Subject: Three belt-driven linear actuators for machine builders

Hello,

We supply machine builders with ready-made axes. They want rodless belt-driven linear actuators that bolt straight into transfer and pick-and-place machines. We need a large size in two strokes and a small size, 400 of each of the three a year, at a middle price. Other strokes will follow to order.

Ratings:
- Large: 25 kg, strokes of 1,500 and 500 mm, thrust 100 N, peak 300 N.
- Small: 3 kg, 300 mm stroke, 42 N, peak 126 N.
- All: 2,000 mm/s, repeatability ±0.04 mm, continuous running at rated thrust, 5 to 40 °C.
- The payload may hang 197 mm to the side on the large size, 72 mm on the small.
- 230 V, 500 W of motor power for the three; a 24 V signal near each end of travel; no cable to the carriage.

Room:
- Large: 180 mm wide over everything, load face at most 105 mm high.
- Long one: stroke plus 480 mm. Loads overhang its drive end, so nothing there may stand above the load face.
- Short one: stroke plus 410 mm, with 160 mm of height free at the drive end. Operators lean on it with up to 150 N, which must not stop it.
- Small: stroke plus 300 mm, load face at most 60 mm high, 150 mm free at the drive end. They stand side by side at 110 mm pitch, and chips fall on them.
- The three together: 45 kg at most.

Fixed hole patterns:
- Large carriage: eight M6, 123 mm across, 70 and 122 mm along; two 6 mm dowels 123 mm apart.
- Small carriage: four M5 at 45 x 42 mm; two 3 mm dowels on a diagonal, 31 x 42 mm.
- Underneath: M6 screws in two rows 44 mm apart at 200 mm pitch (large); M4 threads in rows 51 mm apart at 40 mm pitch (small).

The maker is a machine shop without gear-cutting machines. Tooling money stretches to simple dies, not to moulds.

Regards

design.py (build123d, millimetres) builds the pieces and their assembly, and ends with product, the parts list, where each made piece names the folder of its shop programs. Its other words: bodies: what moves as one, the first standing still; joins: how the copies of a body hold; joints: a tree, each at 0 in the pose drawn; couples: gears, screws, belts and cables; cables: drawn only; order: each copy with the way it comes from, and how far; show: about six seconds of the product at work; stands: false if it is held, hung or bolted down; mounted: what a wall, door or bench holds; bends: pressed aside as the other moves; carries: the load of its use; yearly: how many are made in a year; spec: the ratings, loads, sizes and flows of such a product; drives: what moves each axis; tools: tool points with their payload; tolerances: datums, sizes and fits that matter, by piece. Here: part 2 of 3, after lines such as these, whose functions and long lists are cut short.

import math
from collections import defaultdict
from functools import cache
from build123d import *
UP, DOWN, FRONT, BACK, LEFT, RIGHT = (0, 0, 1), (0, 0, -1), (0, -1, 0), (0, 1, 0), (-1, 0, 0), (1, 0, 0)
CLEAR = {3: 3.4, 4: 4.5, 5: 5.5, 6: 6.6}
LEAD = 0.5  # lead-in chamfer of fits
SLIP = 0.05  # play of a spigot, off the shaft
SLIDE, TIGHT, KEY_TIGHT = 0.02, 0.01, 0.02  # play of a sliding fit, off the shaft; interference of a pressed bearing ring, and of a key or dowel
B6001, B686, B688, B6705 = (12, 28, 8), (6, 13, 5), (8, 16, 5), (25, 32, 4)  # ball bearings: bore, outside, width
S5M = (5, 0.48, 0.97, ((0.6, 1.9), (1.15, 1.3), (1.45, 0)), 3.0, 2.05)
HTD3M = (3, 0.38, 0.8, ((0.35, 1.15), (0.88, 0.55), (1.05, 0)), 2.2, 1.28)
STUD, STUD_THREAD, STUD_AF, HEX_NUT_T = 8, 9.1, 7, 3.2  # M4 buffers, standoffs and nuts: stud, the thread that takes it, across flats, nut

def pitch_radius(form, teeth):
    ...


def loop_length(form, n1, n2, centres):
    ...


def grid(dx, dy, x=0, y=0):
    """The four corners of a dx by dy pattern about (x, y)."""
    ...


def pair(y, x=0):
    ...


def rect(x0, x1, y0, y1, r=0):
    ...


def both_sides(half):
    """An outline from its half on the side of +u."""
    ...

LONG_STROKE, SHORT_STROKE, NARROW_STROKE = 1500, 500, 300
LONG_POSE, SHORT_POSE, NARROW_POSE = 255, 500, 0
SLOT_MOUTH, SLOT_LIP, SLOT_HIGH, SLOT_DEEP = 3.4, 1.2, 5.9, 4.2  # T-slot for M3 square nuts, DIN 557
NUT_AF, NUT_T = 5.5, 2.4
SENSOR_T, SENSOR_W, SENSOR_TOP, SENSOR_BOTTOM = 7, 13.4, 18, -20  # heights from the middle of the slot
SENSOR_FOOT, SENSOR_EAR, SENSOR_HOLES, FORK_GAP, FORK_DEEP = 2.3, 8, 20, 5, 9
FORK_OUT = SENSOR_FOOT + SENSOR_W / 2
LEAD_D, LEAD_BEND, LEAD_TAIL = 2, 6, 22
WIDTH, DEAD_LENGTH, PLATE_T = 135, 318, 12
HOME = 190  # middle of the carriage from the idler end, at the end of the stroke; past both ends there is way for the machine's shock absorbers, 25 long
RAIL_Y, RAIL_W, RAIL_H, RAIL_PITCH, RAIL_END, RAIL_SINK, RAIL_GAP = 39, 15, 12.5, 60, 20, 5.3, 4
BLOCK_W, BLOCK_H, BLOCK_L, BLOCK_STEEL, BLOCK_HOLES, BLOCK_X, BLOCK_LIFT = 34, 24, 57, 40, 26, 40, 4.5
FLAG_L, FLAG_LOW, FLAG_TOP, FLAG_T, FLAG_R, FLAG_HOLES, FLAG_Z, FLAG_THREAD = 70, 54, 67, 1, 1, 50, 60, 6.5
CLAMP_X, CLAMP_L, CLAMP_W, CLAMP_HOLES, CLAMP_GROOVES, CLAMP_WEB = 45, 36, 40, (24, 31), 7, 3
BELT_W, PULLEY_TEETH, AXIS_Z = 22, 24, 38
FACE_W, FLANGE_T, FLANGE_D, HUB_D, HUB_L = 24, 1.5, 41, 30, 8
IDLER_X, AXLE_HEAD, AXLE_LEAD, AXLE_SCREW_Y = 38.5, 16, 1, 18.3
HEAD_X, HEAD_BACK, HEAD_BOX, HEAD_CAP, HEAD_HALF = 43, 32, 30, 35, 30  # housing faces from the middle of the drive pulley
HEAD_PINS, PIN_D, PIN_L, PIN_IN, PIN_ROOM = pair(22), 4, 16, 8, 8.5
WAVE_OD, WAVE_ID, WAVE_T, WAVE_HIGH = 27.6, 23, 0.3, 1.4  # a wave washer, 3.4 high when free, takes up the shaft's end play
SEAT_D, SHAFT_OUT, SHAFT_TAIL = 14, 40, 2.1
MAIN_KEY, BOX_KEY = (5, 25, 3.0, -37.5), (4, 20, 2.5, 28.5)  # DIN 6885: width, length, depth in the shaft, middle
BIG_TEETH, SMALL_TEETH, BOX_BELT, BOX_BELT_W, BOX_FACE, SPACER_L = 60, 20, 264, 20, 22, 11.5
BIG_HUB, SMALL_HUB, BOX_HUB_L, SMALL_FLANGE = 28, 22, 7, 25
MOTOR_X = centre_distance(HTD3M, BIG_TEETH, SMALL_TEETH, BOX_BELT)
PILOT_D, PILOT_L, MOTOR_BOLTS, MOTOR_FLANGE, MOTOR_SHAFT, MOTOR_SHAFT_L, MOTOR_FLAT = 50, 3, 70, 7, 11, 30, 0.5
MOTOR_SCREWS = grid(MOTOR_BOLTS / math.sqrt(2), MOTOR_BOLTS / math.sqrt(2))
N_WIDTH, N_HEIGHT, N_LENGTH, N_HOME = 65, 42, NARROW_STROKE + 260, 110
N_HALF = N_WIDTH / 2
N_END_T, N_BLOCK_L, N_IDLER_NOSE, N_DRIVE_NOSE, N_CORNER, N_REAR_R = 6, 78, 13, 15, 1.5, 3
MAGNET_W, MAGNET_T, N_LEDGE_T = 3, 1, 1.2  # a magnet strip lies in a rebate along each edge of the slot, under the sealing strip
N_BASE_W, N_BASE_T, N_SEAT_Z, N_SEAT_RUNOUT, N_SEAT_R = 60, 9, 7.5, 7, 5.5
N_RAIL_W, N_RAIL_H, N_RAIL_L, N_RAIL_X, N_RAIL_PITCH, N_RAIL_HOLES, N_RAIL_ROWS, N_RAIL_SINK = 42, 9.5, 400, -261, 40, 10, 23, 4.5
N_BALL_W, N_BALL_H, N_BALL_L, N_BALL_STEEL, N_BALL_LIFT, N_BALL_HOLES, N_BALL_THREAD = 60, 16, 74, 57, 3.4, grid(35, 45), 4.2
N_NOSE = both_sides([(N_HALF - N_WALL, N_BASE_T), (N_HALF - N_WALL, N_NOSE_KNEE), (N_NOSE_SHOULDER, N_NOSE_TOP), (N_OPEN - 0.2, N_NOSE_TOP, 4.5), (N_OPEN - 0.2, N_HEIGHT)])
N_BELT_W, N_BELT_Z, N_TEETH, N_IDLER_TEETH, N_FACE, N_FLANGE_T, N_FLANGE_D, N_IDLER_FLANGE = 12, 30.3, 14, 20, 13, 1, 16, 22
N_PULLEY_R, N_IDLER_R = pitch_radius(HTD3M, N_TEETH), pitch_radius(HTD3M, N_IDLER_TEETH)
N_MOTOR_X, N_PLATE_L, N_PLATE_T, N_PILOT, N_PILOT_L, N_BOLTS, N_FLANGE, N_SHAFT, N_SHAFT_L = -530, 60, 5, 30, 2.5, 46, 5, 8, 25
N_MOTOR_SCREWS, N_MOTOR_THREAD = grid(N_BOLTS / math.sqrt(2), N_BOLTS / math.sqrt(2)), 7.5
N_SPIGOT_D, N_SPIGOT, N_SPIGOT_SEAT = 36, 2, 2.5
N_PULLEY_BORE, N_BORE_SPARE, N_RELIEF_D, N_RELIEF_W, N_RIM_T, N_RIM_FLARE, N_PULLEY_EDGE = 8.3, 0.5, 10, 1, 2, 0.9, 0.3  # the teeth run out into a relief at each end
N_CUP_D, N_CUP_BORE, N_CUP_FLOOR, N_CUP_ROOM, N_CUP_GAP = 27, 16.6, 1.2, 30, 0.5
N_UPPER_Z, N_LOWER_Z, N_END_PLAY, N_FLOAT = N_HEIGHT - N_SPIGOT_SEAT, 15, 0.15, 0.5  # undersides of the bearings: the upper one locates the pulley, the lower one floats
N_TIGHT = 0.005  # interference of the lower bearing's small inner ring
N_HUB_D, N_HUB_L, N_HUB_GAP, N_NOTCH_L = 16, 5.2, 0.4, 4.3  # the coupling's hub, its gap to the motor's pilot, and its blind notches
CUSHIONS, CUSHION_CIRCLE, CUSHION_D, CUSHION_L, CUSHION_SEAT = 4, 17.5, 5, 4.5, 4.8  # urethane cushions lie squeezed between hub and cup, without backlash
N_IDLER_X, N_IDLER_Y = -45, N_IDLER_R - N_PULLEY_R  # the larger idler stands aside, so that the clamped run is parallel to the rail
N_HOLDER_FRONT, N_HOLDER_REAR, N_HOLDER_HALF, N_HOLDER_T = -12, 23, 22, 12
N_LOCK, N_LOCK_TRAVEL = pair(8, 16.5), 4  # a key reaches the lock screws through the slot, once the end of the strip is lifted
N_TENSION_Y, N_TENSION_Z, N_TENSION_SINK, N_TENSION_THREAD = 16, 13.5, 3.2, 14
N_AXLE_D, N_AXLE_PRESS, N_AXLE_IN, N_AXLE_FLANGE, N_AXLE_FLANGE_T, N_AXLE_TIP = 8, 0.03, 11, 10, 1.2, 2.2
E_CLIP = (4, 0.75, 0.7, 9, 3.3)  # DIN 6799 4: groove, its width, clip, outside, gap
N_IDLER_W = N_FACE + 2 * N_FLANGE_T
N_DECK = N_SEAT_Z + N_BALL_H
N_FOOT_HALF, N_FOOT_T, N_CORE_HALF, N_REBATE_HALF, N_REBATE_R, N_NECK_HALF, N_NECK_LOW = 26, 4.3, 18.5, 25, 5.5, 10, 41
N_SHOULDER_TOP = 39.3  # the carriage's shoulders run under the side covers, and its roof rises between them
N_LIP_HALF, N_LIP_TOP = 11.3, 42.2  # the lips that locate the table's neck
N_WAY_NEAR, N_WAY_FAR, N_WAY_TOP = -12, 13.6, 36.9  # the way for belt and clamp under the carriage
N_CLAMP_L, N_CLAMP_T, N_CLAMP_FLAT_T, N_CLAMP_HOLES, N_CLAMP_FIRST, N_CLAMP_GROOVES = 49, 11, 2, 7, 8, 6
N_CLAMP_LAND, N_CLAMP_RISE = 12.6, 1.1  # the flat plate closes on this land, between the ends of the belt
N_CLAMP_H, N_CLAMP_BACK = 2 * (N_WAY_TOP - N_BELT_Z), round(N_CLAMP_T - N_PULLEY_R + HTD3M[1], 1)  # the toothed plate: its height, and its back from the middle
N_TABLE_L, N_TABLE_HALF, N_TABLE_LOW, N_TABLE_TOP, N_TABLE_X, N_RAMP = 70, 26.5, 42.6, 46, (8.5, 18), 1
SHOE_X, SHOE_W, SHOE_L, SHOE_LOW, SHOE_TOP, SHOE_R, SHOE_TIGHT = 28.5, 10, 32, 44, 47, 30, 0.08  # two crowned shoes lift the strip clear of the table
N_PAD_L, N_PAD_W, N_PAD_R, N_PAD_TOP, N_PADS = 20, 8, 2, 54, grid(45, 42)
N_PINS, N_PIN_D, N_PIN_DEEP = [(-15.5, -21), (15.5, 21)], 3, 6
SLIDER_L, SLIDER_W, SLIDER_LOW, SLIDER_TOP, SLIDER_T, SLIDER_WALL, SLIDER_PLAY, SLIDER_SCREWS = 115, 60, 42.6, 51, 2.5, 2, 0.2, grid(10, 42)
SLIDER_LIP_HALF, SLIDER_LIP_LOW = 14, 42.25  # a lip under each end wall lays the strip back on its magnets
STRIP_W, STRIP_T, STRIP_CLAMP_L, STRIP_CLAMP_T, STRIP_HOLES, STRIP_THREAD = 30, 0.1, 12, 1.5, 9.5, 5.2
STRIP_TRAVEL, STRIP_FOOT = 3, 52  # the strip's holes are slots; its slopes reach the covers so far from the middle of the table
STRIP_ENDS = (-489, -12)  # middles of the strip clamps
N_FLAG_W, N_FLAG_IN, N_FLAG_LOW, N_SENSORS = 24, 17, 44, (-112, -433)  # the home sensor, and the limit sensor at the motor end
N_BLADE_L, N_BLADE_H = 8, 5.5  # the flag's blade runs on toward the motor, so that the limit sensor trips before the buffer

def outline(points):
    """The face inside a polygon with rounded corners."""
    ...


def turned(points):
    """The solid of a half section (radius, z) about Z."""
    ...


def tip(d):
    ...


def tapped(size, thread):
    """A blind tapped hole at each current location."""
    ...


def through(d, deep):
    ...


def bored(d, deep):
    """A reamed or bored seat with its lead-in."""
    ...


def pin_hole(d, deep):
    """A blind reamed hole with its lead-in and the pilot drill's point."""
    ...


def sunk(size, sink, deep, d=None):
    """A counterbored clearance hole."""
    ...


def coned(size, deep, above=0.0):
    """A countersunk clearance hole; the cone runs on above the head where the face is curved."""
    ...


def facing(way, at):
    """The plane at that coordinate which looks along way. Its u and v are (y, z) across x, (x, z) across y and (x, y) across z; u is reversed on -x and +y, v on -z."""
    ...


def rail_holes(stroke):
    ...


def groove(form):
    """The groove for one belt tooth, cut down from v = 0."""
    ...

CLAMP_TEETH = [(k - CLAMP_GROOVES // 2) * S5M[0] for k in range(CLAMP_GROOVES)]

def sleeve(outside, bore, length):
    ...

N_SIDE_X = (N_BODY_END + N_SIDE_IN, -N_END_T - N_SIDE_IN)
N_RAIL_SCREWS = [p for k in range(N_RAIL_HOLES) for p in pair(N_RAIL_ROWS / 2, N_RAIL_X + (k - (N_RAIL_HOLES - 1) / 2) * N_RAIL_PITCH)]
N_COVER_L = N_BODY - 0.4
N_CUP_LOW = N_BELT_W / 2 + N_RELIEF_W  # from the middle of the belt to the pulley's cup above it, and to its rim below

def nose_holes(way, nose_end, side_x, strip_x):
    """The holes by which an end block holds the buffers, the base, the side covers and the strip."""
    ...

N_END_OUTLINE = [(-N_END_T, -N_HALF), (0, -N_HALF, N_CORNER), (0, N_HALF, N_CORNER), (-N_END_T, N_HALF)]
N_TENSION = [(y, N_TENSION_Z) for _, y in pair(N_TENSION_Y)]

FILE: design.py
@cache
def make_narrow_idler_block():
    with BuildPart() as part:
        with BuildSketch():
            add(outline(N_END_OUTLINE))
        extrude(amount=N_HEIGHT)
        with BuildSketch(facing("-X", -N_END_T)):
            add(outline(N_NOSE))
        extrude(amount=N_IDLER_NOSE)
        with Locations(facing("+X", 0)), Locations(*N_TENSION):
            sunk(3, N_TENSION_SINK, N_END_T + N_IDLER_NOSE)
        nose_holes("-X", -N_END_T - N_IDLER_NOSE, N_SIDE_X[1], STRIP_ENDS[1])
    return part.part


N_PLATE_OUTLINE = [(x, y, N_REAR_R if x > 0 else N_CORNER) for x, y, _ in rect(-N_PLATE_L / 2, N_PLATE_L / 2, -N_HALF, N_HALF)]
N_PLATE_SEAT = B6705[2] + N_END_PLAY - (N_SPIGOT_SEAT - N_SPIGOT)  # depth of the upper bearing's seat, from the end of the spigot


@cache
def make_narrow_motor_plate():
    """The motor stands on z = 0, and z points down into the block."""
    with BuildPart() as part:
        with BuildSketch():
            add(outline(N_PLATE_OUTLINE))
            with Locations(*N_MOTOR_SCREWS):
                Circle(CLEAR[4] / 2, mode=Mode.SUBTRACT)
        extrude(amount=N_PLATE_T)
        with BuildSketch(Plane.XY.offset(N_PLATE_T)):  # spigot
            Circle((N_SPIGOT_D - SLIDE) / 2)
        extrude(amount=N_SPIGOT)
        chamfer(part.faces().sort_by(Axis.Z)[-1].edges(), LEAD)
        with Locations(facing("-Z", 0)):
            bored(N_PILOT, N_PLATE_T + N_SPIGOT)
        with Locations(facing("+Z", N_PLATE_T + N_SPIGOT)):  # seat of the upper bearing
            bored(B6705[1], N_PLATE_SEAT)
    return part.part


# ================================================================ size 65: motor pulley and coupling
N_UPPER_R, N_LOWER_R = (B6705[0] + TIGHT) / 2, (B688[0] + N_TIGHT) / 2
N_PULLEY_END, N_UPPER_SHOULDER = N_LOWER_Z - N_BELT_Z, N_UPPER_Z - N_BELT_Z  # heights from the middle of the belt
N_LOWER_SHOULDER, N_CUP_TOP, N_CUP_IN = N_PULLEY_END + B688[2], N_UPPER_SHOULDER + B6705[2], N_CUP_LOW + N_CUP_FLOOR
N_RIM_LOW, N_BORE_END = -N_CUP_LOW - N_RIM_T, N_HEIGHT + N_PLATE_T - N_SHAFT_L - N_BORE_SPARE - N_BELT_Z
N_TIP_R = N_PULLEY_R - HTD3M[1]
N_FOOT_PROFILE = [(N_LOWER_R - N_PULLEY_EDGE, N_PULLEY_END), (N_LOWER_R, N_PULLEY_END + N_PULLEY_EDGE), (N_LOWER_R, N_LOWER_SHOULDER), (N_RELIEF_D / 2, N_LOWER_SHOULDER),
                  (N_RELIEF_D / 2, N_RIM_LOW), (N_FLANGE_D / 2, N_RIM_LOW), (N_FLANGE_D / 2, -N_CUP_LOW - N_RIM_FLARE), (N_RELIEF_D / 2, -N_CUP_LOW)]
N_CUP_PROFILE = [(N_RELIEF_D / 2, N_CUP_LOW), (N_CUP_D / 2, N_CUP_LOW), (N_CUP_D / 2, N_UPPER_SHOULDER), (N_UPPER_R, N_UPPER_SHOULDER),
                 (N_UPPER_R, N_CUP_TOP - N_PULLEY_EDGE), (N_UPPER_R - N_PULLEY_EDGE, N_CUP_TOP)]
N_CUP_INSIDE = [(N_CUP_BORE / 2 + LEAD, N_CUP_TOP), (N_CUP_BORE / 2, N_CUP_TOP - LEAD), (N_CUP_BORE / 2, N_CUP_IN), (N_PULLEY_BORE / 2, N_CUP_IN)]
CUSHION_PLACES = [(at.position.X, at.position.Y) for at in PolarLocations(CUSHION_CIRCLE / 2, CUSHIONS, start_angle=180 / CUSHIONS)]
N_HUB_WAYS = ("+X", "+Y")  # the set screws, on the two flats of the motor's shaft


@cache
def make_narrow_motor_pulley():
    """z = 0 is the middle of the teeth, and a groove looks along +x. The cup's underside and the rim guide the belt."""
    with BuildPart() as part:
        with BuildSketch(Plane.XZ):
            add(outline([(0, N_PULLEY_END), *N_FOOT_PROFILE, *N_CUP_PROFILE, *N_CUP_INSIDE, (N_PULLEY_BORE / 2, N_BORE_END), (0, N_BORE_END - tip(N_PULLEY_BORE))]))
        revolve(axis=Axis.Z)
        with BuildSketch():
            Circle(N_TIP_R)
            Circle(N_PULLEY_BORE / 2, mode=Mode.SUBTRACT)
            with PolarLocations(N_TIP_R, N_TEETH):
                add(Rot(0, 0, -90) * groove(HTD3M), mode=Mode.SUBTRACT)
        extrude(amount=N_BELT_W / 2, both=True)
        with Locations(facing("+Z", N_CUP_TOP)), Locations(*CUSHION_PLACES):
            bored(CUSHION_SEAT, N_CUP_TOP - N_CUP_IN)
    return part.part


@cache
def make_narrow_coupling_hub():
    """z = 0 looks at the motor; there the notches are closed, and keep the cushions in the cup."""
    with BuildPart() as part:
        with BuildSketch():
            Circle(N_HUB_D / 2)
        extrude(amount=N_HUB_L)
        with Locations(facing("-Z", 0)):
            bored(N_SHAFT, N_HUB_L)
        with Locations(facing("+Z", N_HUB_L)), Locations(*CUSHION_PLACES):
            bored(CUSHION_SEAT, N_NOTCH_L)
        with Locations(*[facing(way, N_HUB_D / 2) for way in N_HUB_WAYS]), Locations((0, N_HUB_L / 2)):
            through(3, N_HUB_D / 2)
    return part.part


@cache
def make_narrow_coupling_cushion():
    with BuildPart() as part:
        with BuildSketch():
            Circle(CUSHION_D / 2)
        extrude(amount=CUSHION_L)
    return part.part


# ================================================================ size 65: idler
N_HOLDER_OUTLINE = rect(N_HOLDER_FRONT, N_HOLDER_REAR, -N_HOLDER_HALF, N_HOLDER_HALF, 1)


@cache
def make_narrow_idler_holder():
    """x = 0 is the axle; z = 0 slides on the base."""
    with BuildPart() as part:
        with BuildSketch():
            add(outline(N_HOLDER_OUTLINE))
            with Locations(*N_LOCK):
                SlotCenterToCenter(N_LOCK_TRAVEL, CLEAR[4], mode=Mode.SUBTRACT)
        extrude(amount=N_HOLDER_T)
        with Locations((0, N_IDLER_Y, N_HOLDER_T)):
            bored(N_AXLE_D, N_HOLDER_T)
        with Locations(facing("+X", N_HOLDER_REAR)), Locations(*[(y, z - N_BASE_T) for y, z in N_TENSION]):
            tapped(3, N_TENSION_THREAD)
    return part.part


N_AXLE_SHOULDER = N_BELT_Z - N_IDLER_W / 2 - N_BASE_T - N_HOLDER_T  # heights from the top of the holder
N_AXLE_CLIP = N_AXLE_SHOULDER + N_IDLER_W + 0.1
N_AXLE_TOP, N_PIN_R, N_PRESS_R = N_AXLE_CLIP + N_AXLE_TIP, (B686[0] - SLIDE / 2) / 2, (N_AXLE_D + N_AXLE_PRESS) / 2
N_AXLE_PROFILE = [(0, -N_AXLE_IN), (N_PRESS_R - LEAD, -N_AXLE_IN), (N_PRESS_R, LEAD - N_AXLE_IN), (N_PRESS_R, 0), (N_AXLE_FLANGE / 2, 0), (N_AXLE_FLANGE / 2, N_AXLE_FLANGE_T),
                  (N_AXLE_D / 2, N_AXLE_FLANGE_T), (N_AXLE_D / 2, N_AXLE_SHOULDER), (N_PIN_R, N_AXLE_SHOULDER), (N_PIN_R, N_AXLE_TOP - LEAD), (N_PIN_R - LEAD, N_AXLE_TOP), (0, N_AXLE_TOP)]


@cache
def make_narrow_idler_axle():
    """It is pressed into the holder up to its flange."""
    with BuildPart() as part:
        with BuildSketch(Plane.XZ):
            add(outline(N_AXLE_PROFILE))
            add(outline(rect(E_CLIP[0] / 2, B686[0], N_AXLE_CLIP, N_AXLE_CLIP + E_CLIP[1])), mode=Mode.SUBTRACT)
        revolve(axis=Axis.Z)
    return part.part


# ================================================================ size 65: carriage (x = 0 is its middle)
N_CLAMP_SCREWS = [(x, 0) for x in (-N_CLAMP_HOLES / 2, N_CLAMP_HOLES / 2)]
N_TABLE_SCREWS = [(side * x, 0) for side in (-1, 1) for x in N_TABLE_X]
N_REBATES = [rect(-N_REBATE_HALF, N_REBATE_HALF, side * N_CORE_HALF, side * N_BALL_W, N_REBATE_R) for side in (-1, 1)]


@cache
def make_narrow_carriage():
    """It comes down over the finished clamp and both runs of the belt; the table's neck sits in its top, and the buffers meet its ends."""
    with BuildPart() as part:
        with BuildSketch(Plane.YZ):
            add(outline(both_sides([(N_FOOT_HALF, N_DECK), (N_FOOT_HALF, N_SHOULDER_TOP), (N_LIP_HALF, N_SHOULDER_TOP), (N_LIP_HALF, N_LIP_TOP), (N_NECK_HALF, N_LIP_TOP), (N_NECK_HALF, N_NECK_LOW)])))
            add(outline(rect(N_WAY_NEAR, N_WAY_FAR, 0, N_WAY_TOP)), mode=Mode.SUBTRACT)
        extrude(amount=N_BALL_L / 2, both=True)
        with BuildSketch(Plane.XY.offset(N_DECK + N_FOOT_T)):  # rebates for the heads of the block screws
            add([outline(rebate) for rebate in N_REBATES])
        extrude(amount=N_BALL_H, mode=Mode.SUBTRACT)
        with Locations(facing("+Z", N_NECK_LOW)), Locations(*N_BALL_HOLES, *N_TABLE_SCREWS):
            through(CLEAR[4], N_NECK_LOW - N_DECK)
    return part.part


N_FLAT_OUTLINE = rect(-N_CLAMP_L / 2, N_CLAMP_L / 2, -N_BELT_W / 2, N_BELT_W / 2, 1)
N_CLAMP_OUTLINE = rect(-N_CLAMP_L / 2, N_CLAMP_L / 2, -N_CLAMP_H / 2, N_CLAMP_H / 2)
N_CLAMP_TEETH = [s * (N_CLAMP_FIRST + k * HTD3M[0]) for s in (-1, 1) for k in range(N_CLAMP_GROOVES)]
N_CLAMP_THREADS = [(x, N_CLAMP_BACK) for x, _ in N_TABLE_SCREWS]


@cache
def make_narrow_flat_clamp_plate():
    with BuildPart() as part:
        with BuildSketch():
            add(outline(N_FLAT_OUTLINE))
            with Locations(*N_CLAMP_SCREWS):
                Circle(CLEAR[3] / 2, mode=Mode.SUBTRACT)
        extrude(amount=N_CLAMP_FLAT_T)
    return part.part


@cache
def make_narrow_toothed_clamp_plate():
    """It stands on edge, y up. The four table screws draw it up against the roof of the carriage."""
    with BuildPart() as part:
        with BuildSketch():
            add(outline(N_CLAMP_OUTLINE))
            with Locations(*N_CLAMP_SCREWS):
                Circle(3 / 2, mode=Mode.SUBTRACT)
        extrude(amount=N_CLAMP_T + N_CLAMP_RISE)
        with Locations(*[(side * (N_CLAMP_LAND + N_CLAMP_L) / 2, 0, N_CLAMP_T) for side in (-1, 1)]):
            Box(N_CLAMP_L, N_CLAMP_H, N_CLAMP_RISE, align=(Align.CENTER, Align.CENTER, Align.MIN), mode=Mode.SUBTRACT)
        with BuildSketch(Plane.XZ):
            with Locations(*[(x, N_CLAMP_T) for x in N_CLAMP_TEETH]):
                add(groove(HTD3M))
            with Locations(*N_CLAMP_THREADS):
                Circle(4 / 2)
        extrude(amount=N_CLAMP_H, both=True, mode=Mode.SUBTRACT)
    return part.part


def pad(x, y, play=0.0):
    return rect(x - N_PAD_L / 2 - play, x + N_PAD_L / 2 + play, y - N_PAD_W / 2 - play, y + N_PAD_W / 2 + play, N_PAD_R + play)


N_RIB_TOP = SLIDER_TOP - SLIDER_T
N_RIBS = [rect(-N_PADS[0][0] - N_PAD_L / 2, N_PADS[0][0] + N_PAD_L / 2, y - N_PAD_W / 2, y + N_PAD_W / 2, N_PAD_R) for _, y in pair(N_PADS[0][1])]
N_TABLE_OUTLINE = rect(-N_TABLE_L / 2, N_TABLE_L / 2, -N_TABLE_HALF, N_TABLE_HALF)
SHOES = [(-SHOE_X, 0), (SHOE_X, 0)]


def shoe(x, y, tight=0.0):
    w = (SHOE_W + tight) / 2
    return rect(x - w, x + w, y - (SHOE_L + tight) / 2, y + (SHOE_L + tight) / 2, w)


@cache
def make_narrow_table():
    """Its neck rises through the slot between the side covers, and the sealing strip runs over its back, between the pads."""
    with BuildPart() as part:
        with BuildSketch(Plane.XY.offset(N_TABLE_LOW)):
            add(outline(N_TABLE_OUTLINE))
        extrude(amount=N_TABLE_TOP - N_TABLE_LOW)
        chamfer(part.edges().filter_by(Axis.Y).group_by(Axis.Z)[-1], N_RAMP)  # room for the strip
        with BuildSketch(Plane.XY.offset(N_NECK_LOW)):
            Rectangle(N_TABLE_L, 2 * N_NECK_HALF - 2 * SLIP)
        extrude(amount=N_TABLE_LOW - N_NECK_LOW)
        with BuildSketch(Plane.XY.offset(N_TABLE_TOP)):
            add([outline(rib) for rib in N_RIBS])
        extrude(amount=N_RIB_TOP - N_TABLE_TOP)
        with BuildSketch(Plane.XY.offset(N_RIB_TOP)):
            add([outline(pad(*p)) for p in N_PADS])
        extrude(amount=N_PAD_TOP - N_RIB_TOP)
        with BuildSketch(Plane.XY.offset(SHOE_LOW)):  # seats of the shoes
            add([outline(shoe(*p)) for p in SHOES])
        extrude(amount=N_TABLE_TOP - SHOE_LOW, mode=Mode.SUBTRACT)
        with Locations(facing("+Z", N_PAD_TOP)):
            for d, holes in ((5, N_PADS), (3, SLIDER_SCREWS)):
                with Locations(*holes):
                    through(d, N_PAD_TOP - N_TABLE_LOW)
            with Locations(*N_PINS):
                pin_hole(N_PIN_D, N_PIN_DEEP)
        with Locations(facing("+Z", N_TABLE_TOP)), Locations(*N_TABLE_SCREWS):
            coned(4, N_TABLE_TOP - N_NECK_LOW)
    return part.part


SHOE_T = SHOE_TOP - SHOE_LOW


@cache
def make_strip_shoe():
    with BuildPart() as part:
        with BuildSketch():
            add(outline(shoe(0, 0, SHOE_TIGHT)))
        extrude(amount=SHOE_T + 1)
        with BuildSketch(Plane.XZ), Locations((0, SHOE_T - SHOE_R)):
            Circle(SHOE_R)
        extrude(amount=SHOE_L, both=True, mode=Mode.INTERSECT)
        chamfer(part.faces().sort_by(Axis.Z)[0].edges(), 0.3)
    return part.part


SLIDER_OUTLINE = rect(-SLIDER_L / 2, SLIDER_L / 2, -SLIDER_W / 2, SLIDER_W / 2, 1)
SLIDER_ROOM = rect(SLIDER_WALL - SLIDER_L / 2, SLIDER_L / 2 - SLIDER_WALL, SLIDER_WALL - SLIDER_W / 2, SLIDER_W / 2 - SLIDER_WALL, 5.5)
N_FLAG_SCREWS, SLIDER_FLUSH_SCREWS = ([p for p in SLIDER_SCREWS if p[1] * side > 0] for side in (-1, 1))


@cache
def make_slider_cover():
    """The lips under its end walls hold the strip down on both sides of the table."""
    with BuildPart() as part:
        with BuildSketch(Plane.XY.offset(SLIDER_LOW)):
            add(outline(SLIDER_OUTLINE))
            add([outline(pad(*p, SLIDER_PLAY)) for p in N_PADS], mode=Mode.SUBTRACT)
            with Locations(*N_FLAG_SCREWS):
                Circle(CLEAR[3] / 2, mode=Mode.SUBTRACT)
        extrude(amount=SLIDER_TOP - SLIDER_LOW)
        with BuildSketch(Plane.XY.offset(SLIDER_LIP_LOW)):
            Rectangle(SLIDER_L, 2 * SLIDER_LIP_HALF)
        extrude(amount=SLIDER_LOW - SLIDER_LIP_LOW)
        with BuildSketch(Plane.XY.offset(SLIDER_LIP_LOW)):
            add(outline(SLIDER_ROOM))
        extrude(amount=N_RIB_TOP - SLIDER_LIP_LOW, mode=Mode.SUBTRACT)
        with Locations(facing("+Z", SLIDER_TOP)), Locations(*SLIDER_FLUSH_SCREWS):
            coned(3, SLIDER_T)
    return part.part


STRIP_CLAMP_OUTLINE = rect(-STRIP_CLAMP_L / 2, STRIP_CLAMP_L / 2, -STRIP_W / 2, STRIP_W / 2, 1)


@cache
def make_strip_clamp():
    with BuildPart() as part:
        with BuildSketch():
            add(outline(STRIP_CLAMP_OUTLINE))
            with Locations(*pair(STRIP_HOLES)):
                Circle(CLEAR[3] / 2, mode=Mode.SUBTRACT)
        extrude(amount=STRIP_CLAMP_T)
    return part.part


@cache
def make_narrow_sensor_flag():
    t, r, out, top = FLAG_T, FLAG_R, N_HALF + FORK_OUT + FLAG_T / 2, SLIDER_TOP + FLAG_T
    with BuildPart() as part:
        with BuildSketch(Plane.YZ):
            add(outline([(-N_FLAG_IN, SLIDER_TOP), (-N_FLAG_IN, top), (-out, top, r + t), (-out, N_FLAG_LOW), (t - out, N_FLAG_LOW), (t - out, SLIDER_TOP, r)]))
        extrude(amount=N_FLAG_W / 2, both=True)
        with Locations((-N_FLAG_W / 2, -out, N_FLAG_LOW)):
            Box(N_BLADE_L, t, N_BLADE_H, align=(Align.MAX, Align.MIN, Align.MIN))
        with Locations(facing("+Z", top)), Locations(*N_FLAG_SCREWS):
            through(CLEAR[3], t)
    return part.part

# ================================================================ bought parts
SCREWS = {
    "Rail screw": ("ISO4762", 4, 16), "Block screw, thread lock": ("ISO4762", 4, 12), "End plate screw": ("ISO4762", 4, 16), "Cover screw": ("ISO10642", 4, 12),
    "Belt clamp screw, thread lock": ("ISO4762", 4, 16), "Holder lock screw": ("ISO7380", 4, 16), "Anchor screw": ("ISO4762", 4, 16), "Tension screw": ("ISO4026", 4, 30),
    "Axle set screw, thread lock": ("ISO4026", 4, 6), "Housing screw": ("ISO4762", 5, 16), "Cap screw": ("ISO4762", 5, 12), "Lid screw": ("ISO10642", 3, 8),
    "Motor plate screw, thread lock": ("ISO7380", 4, 12), "Motor screw, thread lock": ("ISO4762", 5, 16), "Box screw": ("ISO7380", 4, 40), "Flag screw, thread lock": ("ISO4762", 4, 6),
    "Pulley set screw, thread lock": ("ISO4026", 4, 6), "Sensor screw": ("ISO7380", 3, 6), "Earth screw": ("ISO7380", 4, 8), "Skid screw, thread lock": ("ISO7380", 4, 12), "Black cover screw": ("ISO10642", 4, 12),
    "Narrow rail screw": ("ISO4762", 4, 12), "Narrow block screw, thread lock": ("ISO4762", 4, 8), "Narrow base screw": ("ISO10642", 4, 16), "Narrow lock screw": ("ISO7380", 4, 20),
    "Narrow tension screw": ("ISO4762", 3, 30), "Narrow motor screw, thread lock": ("ISO4762", 4, 16), "Narrow clamp screw, thread lock": ("ISO7380", 3, 12), "Table screw, thread lock": ("ISO10642", 4, 16),
    "Side cover screw": ("ISO7380", 4, 8), "Strip screw": ("ISO7380", 3, 6), "Slider screw, thread lock": ("ISO7380", 3, 8), "Flush slider screw, thread lock": ("ISO10642", 3, 8),
    "Narrow set screw, thread lock": ("ISO4026", 3, 4)}
CAP_HEAD, BUTTON_HEAD = {3: 5.5, 4: 7, 5: 8.5}, {3: 5.7, 4: 7.6}
KEY_AF = {"ISO4762": {3: 2.5, 4: 3, 5: 4}, "ISO7380": {3: 2, 4: 2.5}, "ISO10642": {3: 2, 4: 2.5}, "ISO4026": {3: 1.5, 4: 2}}


@cache
def make_screw(name):
    kind, d, length = SCREWS[name]
    r = d / 2
    if kind == "ISO4762":
        head = [(r, 0), (CAP_HEAD[d] / 2, 0), (CAP_HEAD[d] / 2, 0.9 * d), (CAP_HEAD[d] / 2 - 0.1 * d, d)]
    elif kind == "ISO7380":
        head = [(r, 0), (BUTTON_HEAD[d] / 2, 0), (BUTTON_HEAD[d] / 2, 0.08 * d), (0.68 * d, 0.5 * d, 0.6 * d), (0.39 * d, 0.55 * d)]
    else:
        head = [(r, -0.62 * d), (1.12 * d, 0)] if kind == "ISO10642" else [(r, 0)]
    top = head[-1][1]
    with BuildPart() as part:
        add(turned([(0, -length), (0.38 * d, -length), (r, 0.12 * d - length), *head, (0, top)]))
        with BuildSketch(Plane.XY.offset(top)):
            RegularPolygon(KEY_AF[kind][d] / 2, 6, major_radius=False)
        extrude(amount=-0.45 * d, mode=Mode.SUBTRACT)
    return part.part


def seal_radii(size):
    """Where the seal of a ball bearing meets its inner and its outer ring."""
    bore, outside, _ = size
    return (bore + 0.32 * (outside - bore)) / 2, (outside - 0.3 * (outside - bore)) / 2


@cache
def make_bearing_ring(size, outer):
    """One ring of a sealed ball bearing; the seals go with the outer one."""
    (bore, outside, w), (split, rim) = size, seal_radii(size)
    with BuildPart() as part:
        if outer:
            add(turned([(split + 0.1, 0.3), (rim, 0.3), (rim, 0), (outside / 2, 0), (outside / 2, w), (rim, w), (rim, w - 0.3), (split + 0.1, w - 0.3)]))
        else:
            add(turned(rect(bore / 2, split, 0, w)))
    return part.part


@cache
def make_wave_washer():
    wave = (WAVE_HIGH - WAVE_T) / 2
    turns = [math.radians(a) for a in range(0, 360, 10)]
    rims = [Edge.make_spline([(d / 2 * math.cos(a), d / 2 * math.sin(a), wave + wave * math.cos(3 * a)) for a in turns], periodic=True) for d in (WAVE_ID, WAVE_OD)]
    with BuildPart() as part:
        extrude(Face.make_surface_from_curves(*rims), amount=WAVE_T, dir=UP)
    return part.part


EXTERNAL_CIRCLIP_T = 1  # ring thickness
EXTERNAL_CIRCLIP_LUG = 3.3  # height of the lugs, across the ring
EXTERNAL_CIRCLIP_B = 1.8  # ring's width opposite the gap
EXTERNAL_CIRCLIP_HOLE = 1.7  # plier holes
EXTERNAL_CIRCLIP_WIDE = 3.4  # width of a lug, along the ring
EXTERNAL_CIRCLIP_GROOVE = 11.5  # groove diameter
EXTERNAL_CIRCLIP_GAP = 3.3  # gap between the lugs, fitted


def make_external_circlip_ring():
    inner = EXTERNAL_CIRCLIP_GROOVE / 2  # it sits on the groove's floor
    across = EXTERNAL_CIRCLIP_GAP / 2 + EXTERNAL_CIRCLIP_WIDE / 2  # from the middle to a plier hole
    with BuildPart() as ring:
        with BuildSketch() as flat:
            with Locations((0, 0.2 * EXTERNAL_CIRCLIP_B)):
                Circle(inner + 0.8 * EXTERNAL_CIRCLIP_B)  # off centre: the ring thins towards its lugs
            with Locations((-across, -0.6 * inner), (across, -0.6 * inner)):
                Rectangle(EXTERNAL_CIRCLIP_WIDE, inner + EXTERNAL_CIRCLIP_LUG, align=(Align.CENTER, Align.MAX))
            Circle(inner + EXTERNAL_CIRCLIP_LUG, mode=Mode.INTERSECT)
            Circle(inner, mode=Mode.SUBTRACT)
            Rectangle(EXTERNAL_CIRCLIP_GAP, inner + 2 * EXTERNAL_CIRCLIP_LUG, align=(Align.CENTER, Align.MAX), mode=Mode.SUBTRACT)
            fillet(flat.vertices(), 0.15 * EXTERNAL_CIRCLIP_B)
            down = math.sqrt((inner + EXTERNAL_CIRCLIP_LUG - EXTERNAL_CIRCLIP_HOLE) ** 2 - across**2)
            with Locations((-across, -down), (across, -down)):
                Circle(EXTERNAL_CIRCLIP_HOLE / 2, mode=Mode.SUBTRACT)  # for the pliers
        extrude(amount=EXTERNAL_CIRCLIP_T)
    return ring.part


@cache
def make_e_clip():
    with BuildPart() as part:
        with BuildSketch():
            Circle(E_CLIP[3] / 2)
            Circle(E_CLIP[0] / 2, mode=Mode.SUBTRACT)
            Rectangle(E_CLIP[4], E_CLIP[3], align=(Align.CENTER, Align.MAX), mode=Mode.SUBTRACT)
        extrude(amount=E_CLIP[2])
    return part.part


@cache
def make_key(size):
    with BuildPart() as part:
        with BuildSketch():
            SlotOverall(size[1], size[0])
        extrude(amount=size[0])
    return part.part


@cache
def make_dowel():
    with BuildPart() as part:
        Cylinder(PIN_D / 2, PIN_L, align=(Align.CENTER, Align.CENTER, Align.MIN))
        chamfer(part.edges().filter_by(GeomType.CIRCLE), 0.4)
    return part.part


@cache
def make_square_nut():
    with BuildPart() as part:
        with BuildSketch():
            RectangleRounded(NUT_AF, NUT_AF, 0.3)
            Circle(3 / 2, mode=Mode.SUBTRACT)
        extrude(amount=NUT_T)
    return part.part


LUG_D, LUG_HOLE, LUG_T, BARREL_D, BARREL_FROM, BARREL_TO, LOCK_WASHER_T = 8, 4.3, 0.8, 4, 7, 12, 0.5  # DIN 46234 4-2.5 and DIN 6798 A 4.3


@cache
def make_earth_washer():
    return sleeve(LUG_D, LUG_HOLE, LOCK_WASHER_T)


@cache
def make_earth_lug():
    with BuildPart() as part:
        with BuildSketch():
            Circle(LUG_D / 2)
            Rectangle(BARREL_FROM + 1, BARREL_D - 1, align=(Align.MIN, Align.CENTER))
            Circle(LUG_HOLE / 2, mode=Mode.SUBTRACT)
        extrude(amount=LUG_T)
        with BuildSketch(facing("+X", BARREL_FROM)), Locations((0, BARREL_D / 2 - 0.1)):
            Circle(BARREL_D / 2)
        extrude(amount=BARREL_TO - BARREL_FROM)
    return part.part


@cache
def make_buffer(d, length):
    with BuildPart() as part:
        add(turned([(0, -STUD), (4 / 2, -STUD), (4 / 2, 0), (d / 2, 0), (d / 2, length, d / 6), (0, length)]))
    return part.part


POST_THREAD = 10


@cache
def make_post(length):
    with BuildPart() as part:
        with BuildSketch():
            RegularPolygon(STUD_AF / 2, 6, major_radius=False)
        extrude(amount=length)
        Cylinder(4 / 2, STUD, align=(Align.CENTER, Align.CENTER, Align.MAX))
        with Locations((0, 0, length)):
            through(4, POST_THREAD)
    return part.part


@cache
def make_hexagon_nut():
    with BuildPart() as part:
        with BuildSketch():
            RegularPolygon(STUD_AF / 2, 6, major_radius=False)
            Circle(4 / 2, mode=Mode.SUBTRACT)
        extrude(amount=HEX_NUT_T)
    return part.part


def rail_section(w, h, play=0.0):
    a = w / 2 + play
    return outline(both_sides([(a, -play), (a, 0.45 * h), (a - 1.5, 0.58 * h), (a - 1.5, 0.68 * h), (a, 0.8 * h), (a, h - 0.5 + play), (a - 0.5, h + play)]))


def rail(w, h, holes, sink):
    with BuildPart() as part:
        with BuildSketch(Plane.YZ):
            add(rail_section(w, h))
        extrude(amount=holes[0][0] + holes[-1][0])
        with Locations(facing("+Z", h)), Locations(*holes):
            sunk(4, sink, h)
    return part.part


@cache
def make_rail(stroke):
    return rail(RAIL_W, RAIL_H, [(x, 0) for x in rail_holes(stroke)], RAIL_SINK)


@cache
def make_narrow_rail():
    return rail(N_RAIL_W, N_RAIL_H, [(x - N_RAIL_X + N_RAIL_L / 2, y) for x, y in N_RAIL_SCREWS], N_RAIL_SINK)


def ball_block(rail_w, rail_h, w, h, length, steel, lift, holes, thread):
    with BuildPart() as part:
        with BuildSketch(Plane.YZ):
            add(outline(rect(-w / 2, w / 2, lift, h)))
        extrude(amount=steel / 2, both=True)
        with BuildSketch(Plane.YZ):  # ball returns and wipers
            add(outline(rect(0.4 - w / 2, w / 2 - 0.4, lift, h - 0.6, 1)))
        extrude(amount=length / 2, both=True)
        extrude(Plane.YZ * rail_section(rail_w, rail_h, 0.05), amount=length, both=True, mode=Mode.SUBTRACT)
        with Locations(facing("+Z", h)), Locations(*holes):
            through(4, thread)
    return part.part


BLOCK_THREAD = 6


@cache
def make_ball_block():
    return ball_block(RAIL_W, RAIL_H, BLOCK_W, BLOCK_H, BLOCK_L, BLOCK_STEEL, BLOCK_LIFT, grid(BLOCK_HOLES, BLOCK_HOLES), BLOCK_THREAD)


@cache
def make_narrow_ball_block():
    return ball_block(N_RAIL_W, N_RAIL_H, N_BALL_W, N_BALL_H, N_BALL_L, N_BALL_STEEL, N_BALL_LIFT, N_BALL_HOLES, N_BALL_THREAD)


# Toothed pulleys: tooth form, teeth, width of the teeth, flange diameter and thickness, hub diameter and length, bore, key, set screw
PULLEYS = {"Drive pulley": (S5M, PULLEY_TEETH, FACE_W, FLANGE_D, FLANGE_T, HUB_D, HUB_L, SEAT_D, MAIN_KEY, 4),
           "Large pulley": (HTD3M, BIG_TEETH, BOX_FACE, 0, 0, BIG_HUB, BOX_HUB_L, B6001[0], BOX_KEY, 4),
           "Motor pulley": (HTD3M, SMALL_TEETH, BOX_FACE, SMALL_FLANGE, 1, SMALL_HUB, BOX_HUB_L, MOTOR_SHAFT, None, 4)}
# Toothed idlers, sold with their two bearings: tooth form, teeth, width of the teeth, flange diameter and thickness, bearing
IDLERS = {"Idler": (S5M, PULLEY_TEETH, FACE_W, FLANGE_D, FLANGE_T, B6001), "Narrow idler": (HTD3M, N_IDLER_TEETH, N_FACE, N_IDLER_FLANGE, N_FLANGE_T, B686)}


def set_screw_seat(name):
    """Where a pulley's set screw bears, on the key or on the flat: radius, and height from the middle of the teeth."""
    _, _, face, _, flange_t, _, hub_l, bore, key, _ = PULLEYS[name]
    return bore / 2 + (key[0] - key[2] if key else -MOTOR_FLAT), -(face / 2 + flange_t + hub_l / 2)


def set_screw_ways(name):
    """A keyed pulley has one set screw, on its key; a motor pulley has two, on the two flats of the shaft."""
    return ("+X",) if PULLEYS[name][8] else ("+X", "+Y")


@cache
def toothed_wheel(form, teeth, face, flange_d, flange_t):
    """z = 0 is the middle of the teeth, and a groove looks along +x."""
    r = pitch_radius(form, teeth) - form[1]
    with BuildPart() as part:
        with BuildSketch():
            Circle(r)
            with PolarLocations(r, teeth):
                add(Rot(0, 0, -90) * groove(form), mode=Mode.SUBTRACT)
        extrude(amount=face / 2, both=True)
        if flange_d:
            with Locations(*[(0, 0, s * (face + flange_t) / 2) for s in (-1, 1)]):
                Cylinder(flange_d / 2, flange_t)
    return part.part


@cache
def make_idler_pulley(name):
    """The wheel, with the outer rings and seals of its bearings."""
    *wheel, size = IDLERS[name]
    (split, rim), end = seal_radii(size), wheel[2] / 2 + wheel[4]
    with BuildPart() as part:
        add(toothed_wheel(*wheel))
        Hole(split + 0.1)
        with Locations(facing("+Z", end), facing("-Z", -end)):
            through(2 * rim, 0.3)
    return part.part


@cache
def make_idler_core(name):
    """The inner rings and the spacer between them."""
    _, _, face, _, flange_t, size = IDLERS[name]
    with BuildPart() as part:
        Cylinder(seal_radii(size)[0], face + 2 * flange_t)
        Hole(size[0] / 2)
    return part.part


@cache
def make_pulley(name):
    """The hub is on the side of -z; a groove, the keyway and the first set screw look along +x."""
    form, teeth, face, flange_d, flange_t, hub_d, hub_l, bore, key, screw = PULLEYS[name]
    with BuildPart() as part:
        add(toothed_wheel(form, teeth, face, flange_d, flange_t))
        with Locations((0, 0, set_screw_seat(name)[1])):
            Cylinder(hub_d / 2, hub_l)
        Hole(bore / 2)
        if key:
            Box(set_screw_seat(name)[0] + 0.3, key[0], 4 * face, align=(Align.MIN, Align.CENTER, Align.CENTER), mode=Mode.SUBTRACT)
        with Locations(*[facing(way, hub_d / 2) for way in set_screw_ways(name)]), Locations((0, set_screw_seat(name)[1])):
            through(screw, hub_d / 2)
    return part.part


def toothed_belt(form, width, n1, n2, centres, first, count, closed):
    """A belt round pulleys at the origin and at x = centres. Its teeth are counted clockwise from the top of the first pulley, the first at that length."""
    pitch, land, back, half = form[:4]
    r1, r2 = pitch_radius(form, n1), pitch_radius(form, n2)
    a = math.asin((r1 - r2) / centres)
    run, wrap, loop = centres * math.cos(a), r2 * (math.pi - 2 * a), loop_length(form, n1, n2, centres)

    def point(s, h):
        s %= loop
        if s < run:
            return Vector((r1 + h) * math.sin(a) + s * math.cos(a), (r1 + h) * math.cos(a) - s * math.sin(a))
        if s < run + wrap:
            t = math.pi / 2 - a - (s - run) / r2
            return Vector(centres + (r2 + h) * math.cos(t), (r2 + h) * math.sin(t))
        if s < 2 * run + wrap:
            s -= run + wrap
            return Vector(centres + (r2 + h) * math.sin(a) - s * math.cos(a), -(r2 + h) * math.cos(a) - s * math.sin(a))
        t = a - math.pi / 2 - (s - 2 * run - wrap) / r1
        return Vector((r1 + h) * math.cos(t), (r1 + h) * math.sin(t))

    tooth = [(-u, h) for u, h in reversed(half)] + list(half)
    inside = [point(first + k * pitch + u, -land - h) for k in range(count) for u, h in tooth]
    round_ends = [Edge.make_three_point_arc(*(point(s, back) for s in (run, run + wrap / 2, run + wrap))), Edge.make_line(point(run + wrap, back), point(2 * run + wrap, back)),
                  Edge.make_three_point_arc(*(point(s, back) for s in (2 * run + wrap, (2 * run + wrap + loop) / 2, 0)))]
    if closed:
        side = Face(Wire([Edge.make_line(point(0, back), point(run, back)), *round_ends]), [Wire.make_polygon(inside)])
    else:
        start, end = first - pitch / 2, first + (count - 0.5) * pitch
        chain = [point(run, back), point(start, back), point(start, -land), *inside, point(end, -land), point(end, back), point(0, back)]
        side = Face(Wire([*Wire.make_polygon(chain, close=False).edges(), *round_ends]))
    with BuildPart() as part:
        extrude(Pos(0, 0, -width / 2) * side, amount=width, dir=(0, 0, 1))
    return part.part


def open_belt(form, width, n1, n2, centres, clamp, first):
    """Both ends lie in the upper run, their last teeth first from the middle of the carriage at clamp."""
    count = round((loop_length(form, n1, n2, centres) - 2 * first) / form[0]) + 1
    return toothed_belt(form, width, n1, n2, centres, clamp + first, count, False)


def mesh_turn(form, teeth, along):
    """Degrees from where the clamped run meets a wheel to its next groove; a tooth of the belt lies so far along that run."""
    return math.degrees(along % form[0] / pitch_radius(form, teeth))


def drive_x(stroke):
    return -(stroke + DEAD_LENGTH + HEAD_X)


@cache
def make_main_belt(stroke, pose):
    return open_belt(S5M, BELT_W, PULLEY_TEETH, PULLEY_TEETH, -IDLER_X - drive_x(stroke), -HOME - pose - drive_x(stroke), CLAMP_X + CLAMP_TEETH[0])


@cache
def make_narrow_belt():
    return open_belt(HTD3M, N_BELT_W, N_TEETH, N_IDLER_TEETH, math.hypot(N_IDLER_X - N_MOTOR_X, N_IDLER_Y), -N_HOME - NARROW_POSE - N_MOTOR_X, N_CLAMP_FIRST)


SHAFT_TURN = mesh_turn(S5M, PULLEY_TEETH, -HOME - LONG_POSE - drive_x(LONG_STROKE))  # the keys lean so far from upright
BOX_SLANT = math.asin((pitch_radius(HTD3M, BIG_TEETH) - pitch_radius(HTD3M, SMALL_TEETH)) / MOTOR_X)
BOX_FIRST = (90 - math.degrees(BOX_SLANT) - SHAFT_TURN) % (360 / BIG_TEETH) * BIG_TEETH / 360 * HTD3M[0]
ROTOR_TURN = math.degrees(math.pi / 2 - BOX_SLANT - (BOX_FIRST - MOTOR_X * math.cos(BOX_SLANT)) / pitch_radius(HTD3M, SMALL_TEETH)) % (360 / SMALL_TEETH)


@cache
def make_reduction_belt():
    return toothed_belt(HTD3M, BOX_BELT_W, BIG_TEETH, SMALL_TEETH, MOTOR_X, BOX_FIRST, BOX_BELT // HTD3M[0], True)


@cache
def make_sealing_strip():
    """Cut from the roll. It lies on its magnets, rises under the slider cover's lips and runs over the two shoes."""
    x, rise = -N_HOME - NARROW_POSE, SHOE_TOP - N_HEIGHT
    top = SHOE_X + SHOE_R * math.tan(math.atan2(rise, STRIP_FOOT - SHOE_X - SHOE_W / 2) / 2)
    under = [(STRIP_ENDS[0] - STRIP_CLAMP_L / 2, N_HEIGHT, 0), (x - STRIP_FOOT, N_HEIGHT, SHOE_R), (x - top, SHOE_TOP, SHOE_R),
             (x + top, SHOE_TOP, SHOE_R), (x + STRIP_FOOT, N_HEIGHT, SHOE_R), (STRIP_ENDS[1] + STRIP_CLAMP_L / 2, N_HEIGHT, 0)]
    with BuildPart() as part:
        with BuildSketch(Plane.XZ):
            add(outline(under + [(u, v + STRIP_T, r) for u, v, r in reversed(under)]))
        extrude(amount=STRIP_W / 2, both=True)
        with BuildSketch(Plane.XY.offset(N_HEIGHT)), Locations(*[p for end in STRIP_ENDS for p in pair(STRIP_HOLES, end)]):
            SlotCenterToCenter(STRIP_TRAVEL, CLEAR[3])
        extrude(amount=STRIP_T, mode=Mode.SUBTRACT)
    return part.part


@cache
def make_magnet_strip():
    with BuildPart() as part:
        Box(N_COVER_L, MAGNET_W, MAGNET_T, align=(Align.CENTER, Align.MIN, Align.MAX))
    return part.part


@cache
def make_fork_sensor():
    """Its foot lies on y = 0, over the slot."""
    with BuildPart() as part:
        with BuildSketch(Plane.XZ):
            SlotOverall(SENSOR_HOLES + SENSOR_EAR, SENSOR_EAR)
            add(outline(rect(-SENSOR_T / 2, SENSOR_T / 2, SENSOR_BOTTOM + 4, SENSOR_TOP - FORK_DEEP)))
            with GridLocations(SENSOR_HOLES, 0, 2, 1):
                Circle(CLEAR[3] / 2, mode=Mode.SUBTRACT)
        extrude(amount=SENSOR_FOOT)
        with BuildSketch(Plane.YZ), Locations((-FORK_OUT, 0)):
            add(outline(both_sides([(SENSOR_W / 2 - 1.5, SENSOR_BOTTOM, 0.5), (SENSOR_W / 2, SENSOR_BOTTOM + 4), (SENSOR_W / 2, SENSOR_TOP, 1.5), (FORK_GAP / 2, SENSOR_TOP, 0.5), (FORK_GAP / 2, SENSOR_TOP - FORK_DEEP)])))
        extrude(amount=SENSOR_T / 2, both=True)
    return part.part


# Servo motors: flange, its thickness, length of the square body, half its flats, apex of the corner relief, encoder cap diameter and length, pilot and its length, screws, their size, shaft and its length
MOTORS = {"Long motor": (60, MOTOR_FLANGE, 62, 18, 19.5, 50, 36, PILOT_D, PILOT_L, MOTOR_SCREWS, 5, MOTOR_SHAFT, MOTOR_SHAFT_L),
          "Short motor": (70, MOTOR_FLANGE, 75, 22.5, 13, 56, 17, PILOT_D, PILOT_L, MOTOR_SCREWS, 5, MOTOR_SHAFT, MOTOR_SHAFT_L),
          "Narrow motor": (40, N_FLANGE, 75, 10.8, 12.3, 36, 13, N_PILOT, N_PILOT_L, N_MOTOR_SCREWS, 4, N_SHAFT, N_SHAFT_L)}
# Sockets and ducts on each case: x0, x1, y0, y1, z0, z1
SOCKETS = {"Long motor": [(20, 38, -19, -8, -57, -48), (-14, 14, -29.5, 0, -98, -58), (10, 19, -29.5, -6, -98, -84), (-30, -16, -14, 14, -102, -90)],
           "Short motor": [(15, 43, -2, 19, -92, -77), (30, 42, -18, 0, -68, -46)],
           "Narrow motor": [(8, 25, -7, 9, -88, -77), (18, 25, -11, 3, -70, -60), (18, 26, -11, 3, -52, -43)]}
# Power lead, earth wire and encoder lead of each motor: points with their headings, behind the motor
LEAD_KINDS = ((5, "black rubber"), (2.5, "green and yellow plastic"), (4, "black rubber"))
LEADS = {"Long motor": [(((34, -8, -51), BACK), ((34, 20, -51), BACK), ((34, 35, -66), DOWN), ((34, 35, -90), DOWN)),
                        (((36, -8, -55.5), BACK), ((36, 20, -55.5), BACK), ((36, 30.5, -66), DOWN), ((36, 30.5, -90), DOWN), ((26, 30.5, -100), LEFT), ((-90, 30.5, -100), LEFT)),
                        (((-23, 14, -96), BACK), ((-23, 23, -96), BACK), ((-11, 35, -96), RIGHT), ((20, 35, -96), RIGHT))],
         "Short motor": [(((38.5, -9, -46), UP), ((38.5, -9, -37), UP), ((38.5, -24, -22), FRONT), ((38.5, -70, -22), FRONT)),
                         (((38.5, -14, -46), UP), ((38.5, -14, -37), UP), ((38.5, -24, -27), FRONT), ((38.5, -80, -27), FRONT), ((38.5, -90, -17), UP),
                          ((38.5, -90, 39), UP), ((28.5, -90, 49), LEFT), ((-35, -90, 49), LEFT)),
                         (((39, 10, -77), UP), ((39, 10, -24), UP), ((39, -2, -12), FRONT), ((39, -70, -12), FRONT))],
         "Narrow motor": [(((23, 3, -49), BACK), ((23, 28, -49), BACK), ((23, 43, -34), UP), ((23, 43, 25), UP)),
                          (((23, 3, -44.5), BACK), ((23, 25, -44.5), BACK), ((23, 35, -34.5), UP)),
                          (((22.5, 6.5, -77), UP), ((22.5, 6.5, -72), UP), ((22.5, 18.5, -60), BACK), ((22.5, 36, -60), BACK), ((22.5, 48, -48), UP), ((22.5, 48, 25), UP))]}
ROTOR_IN = 12


@cache
def make_motor_case(name):
    """The flange lies on z = 0, the shaft points along +z and the power socket along +x."""
    flange, flange_t, body, flat, apex, cap_d, cap_l, pilot, pilot_l, screws, size, shaft, _ = MOTORS[name]
    half = flange / 2 - 0.5
    corner = [(half, flat), (half - 1.5, flat + 1.5), (apex, apex, 0.92 * size), (flat + 1.5, half - 1.5), (flat, half)]
    ties = [Rot(0, 0, a) * Pos(half - 0.7 * size, flat - size, size - body) for a in range(0, 360, 90)]
    with BuildPart() as part:
        with BuildSketch():
            RectangleRounded(flange, flange, flange / 12)
            with Locations(*screws):
                Circle(CLEAR[size] / 2, mode=Mode.SUBTRACT)
        extrude(amount=-flange_t)
        with BuildSketch(Plane.XY.offset(-flange_t)):  # the stator housing, relieved at its corners for the screws
            add(outline(both_sides([(u, -v, *r) for u, v, *r in reversed(corner)] + corner)))
        extrude(amount=flange_t - body)
        chamfer(part.faces().sort_by(Axis.Z)[0].edges(), 0.8)
        with Locations(*ties):  # the tie screws lie in notches
            Cylinder(0.8 * size, 2 * size, align=(Align.CENTER, Align.CENTER, Align.MAX), mode=Mode.SUBTRACT)
            Cylinder(0.55 * size, 0.6 * size, align=(Align.CENTER, Align.CENTER, Align.MAX))
        with BuildSketch(Plane.XY.offset(-body)):  # encoder cap
            Circle(cap_d / 2)
        extrude(amount=-cap_l)
        fillet(part.faces().sort_by(Axis.Z)[0].edges(), 1.5)
        for x0, x1, y0, y1, z0, z1 in SOCKETS[name]:
            with BuildSketch(Plane.XY.offset(z0)):
                add(outline(rect(x0, x1, y0, y1, 1.5)))
            extrude(amount=z1 - z0)
        with BuildSketch(Plane.XY.offset(-body - cap_l)):  # recess for the encoder's label
            Rectangle(cap_d / 3, cap_d / 3)
        extrude(amount=0.3, mode=Mode.SUBTRACT)
        with BuildSketch():
            Circle((pilot - SLIP) / 2)
        extrude(amount=pilot_l)
        with Locations((0, 0, pilot_l)):
            through(shaft + 0.1, pilot_l + ROTOR_IN + 0.1)
    return part.part


@cache
def make_motor_shaft(name):
    shaft, length = MOTORS[name][-2:]
    with BuildPart() as part:
        add(turned([(0, -ROTOR_IN), (shaft / 2, -ROTOR_IN), (shaft / 2, length - LEAD), (shaft / 2 - LEAD, length), (0, length)]))
        for way in ("+X", "+Y"):  # the flats for the set screws
            with BuildSketch(facing(way, shaft / 2 - MOTOR_FLAT)):
                add(outline(rect(-shaft, shaft, 3.2, 20)))
            extrude(amount=1, mode=Mode.SUBTRACT)
    return part.part


# ================================================================ where each copy goes, what moves with what, and the order of assembly
places, bodies, joins, joints, couples, bends, cables, order, drives, tools, carries, mounted = defaultdict(list), defaultdict(list, frame=[]), *([] for _ in range(10))


def fit(piece, *spots, body=None):
    """Places copies of a piece, and gives their names."""
    names = [f"{piece}-{len(places[piece]) + k + 1}" for k in range(len(spots))]
    places[piece] += spots
    if body:
        bodies[body] += names
    return names


def on(frame, way, at, points):
    """Places on a face of frame, with z along its normal; points are (y, z), (x, z) or (x, y) of the frame."""
    spot = {"X": lambda u, v: (at, u, v), "Y": lambda u, v: (u, at, v), "Z": lambda u, v: (u, v, at)}[way[1]]
    return [frame * Pos(spot(*p)) * facing(way, 0).location for p in points]


def put(copies, way, travel):
    return {"put": copies, "from": [round(v, 6) for v in way], "travel": travel}


def screw_in(name, spots, body=None, reach=40):
    return put(fit(name, *spots, body=body), Plane(spots[0]).z_dir, SCREWS[name][2] + reach)


def bearing(name, spot, inner):
    return fit(f"{name} inner ring", spot, body=inner) + fit(f"{name} outer ring", spot)


def idler_unit(name, spot, body):
    return fit(f"{name} pulley", spot, body=body) + fit(f"{name} core", spot)


def buffers(name, spots, post=0):
    """The steps that screw buffers into a face, on posts of that length if it is given."""
    way = Plane(spots[0]).z_dir
    posts = [put(fit(f"{name} post", *spots), way, 20)] if post else []
    return [*posts, put(fit(name, *[spot * Pos(0, 0, post) for spot in spots]), way, 20)]


def set_screws(name, pulley, spot, body):
    radius, z = set_screw_seat(pulley)
    return [screw_in(name, on(spot, way, radius + SCREWS[name][2], [(0, z)]), body) for way in set_screw_ways(pulley)]


def hinge(name, at, axis):
    joints.append({"name": name, "type": "hinge", "on": "frame", "moves": name, "at": list(at.position), "axis": axis})


def earth_point(spot):
    """Washer, lug and screw on a face; gives the end of the wire."""
    lug = spot * Pos(0, 0, LOCK_WASHER_T)
    order.extend([put(fit("Earth washer", spot), BACK, 20), put(fit("Earth lug", lug), BACK, 20), screw_in("Earth screw", [lug * Pos(0, 0, LUG_T)])])
    return ["frame", list((lug * Pos(BARREL_TO, 0, BARREL_D / 2)).position), list(-Plane(lug).x_dir)]


def servo_motor(name, case_at, shaft_at, rotor, earth_at):
    """A motor's case and shaft, and its leads; the earth wire ends on the actuator's earth screw."""
    for (d, finish), way in zip(LEAD_KINDS, LEADS[name]):
        cables.append({"d": d, "finish": finish, "through": [["frame", list((case_at * Pos(p)).position), list((case_at * Pos(to)).position - case_at.position)] for p, to in way]})
    cables[-2]["through"].append(earth_point(earth_at))
    return fit(name, case_at) + fit(f"{name} shaft", shaft_at, body=rotor)


def sensors(unit, flank, z, spots):
    """Two fork sensors on the near flank. Gives the nuts, and the steps that fit the sensors."""
    holes = [(x + s * SENSOR_HOLES / 2, z) for x in spots for s in (-1, 1)]
    nuts = fit("Sensor nut", *on(unit, "-Y", SLOT_LIP + NUT_T - flank, holes))
    for x in spots:
        start = unit.position + Vector(x, -flank - FORK_OUT, z + SENSOR_BOTTOM)
        tail = [["frame", [start.X - run, start.Y, LEAD_D / 2], LEFT] for run in (LEAD_BEND, LEAD_TAIL)]
        cables.append({"d": LEAD_D, "finish": "black rubber", "through": [["frame", list(start), DOWN], *tail]})
    return nuts, [put(fit("Fork sensor", *[unit * Pos(x, -flank, z) for x in spots]), FRONT, 30), screw_in("Sensor screw", on(unit, "-Y", -flank - SENSOR_FOOT, holes))]
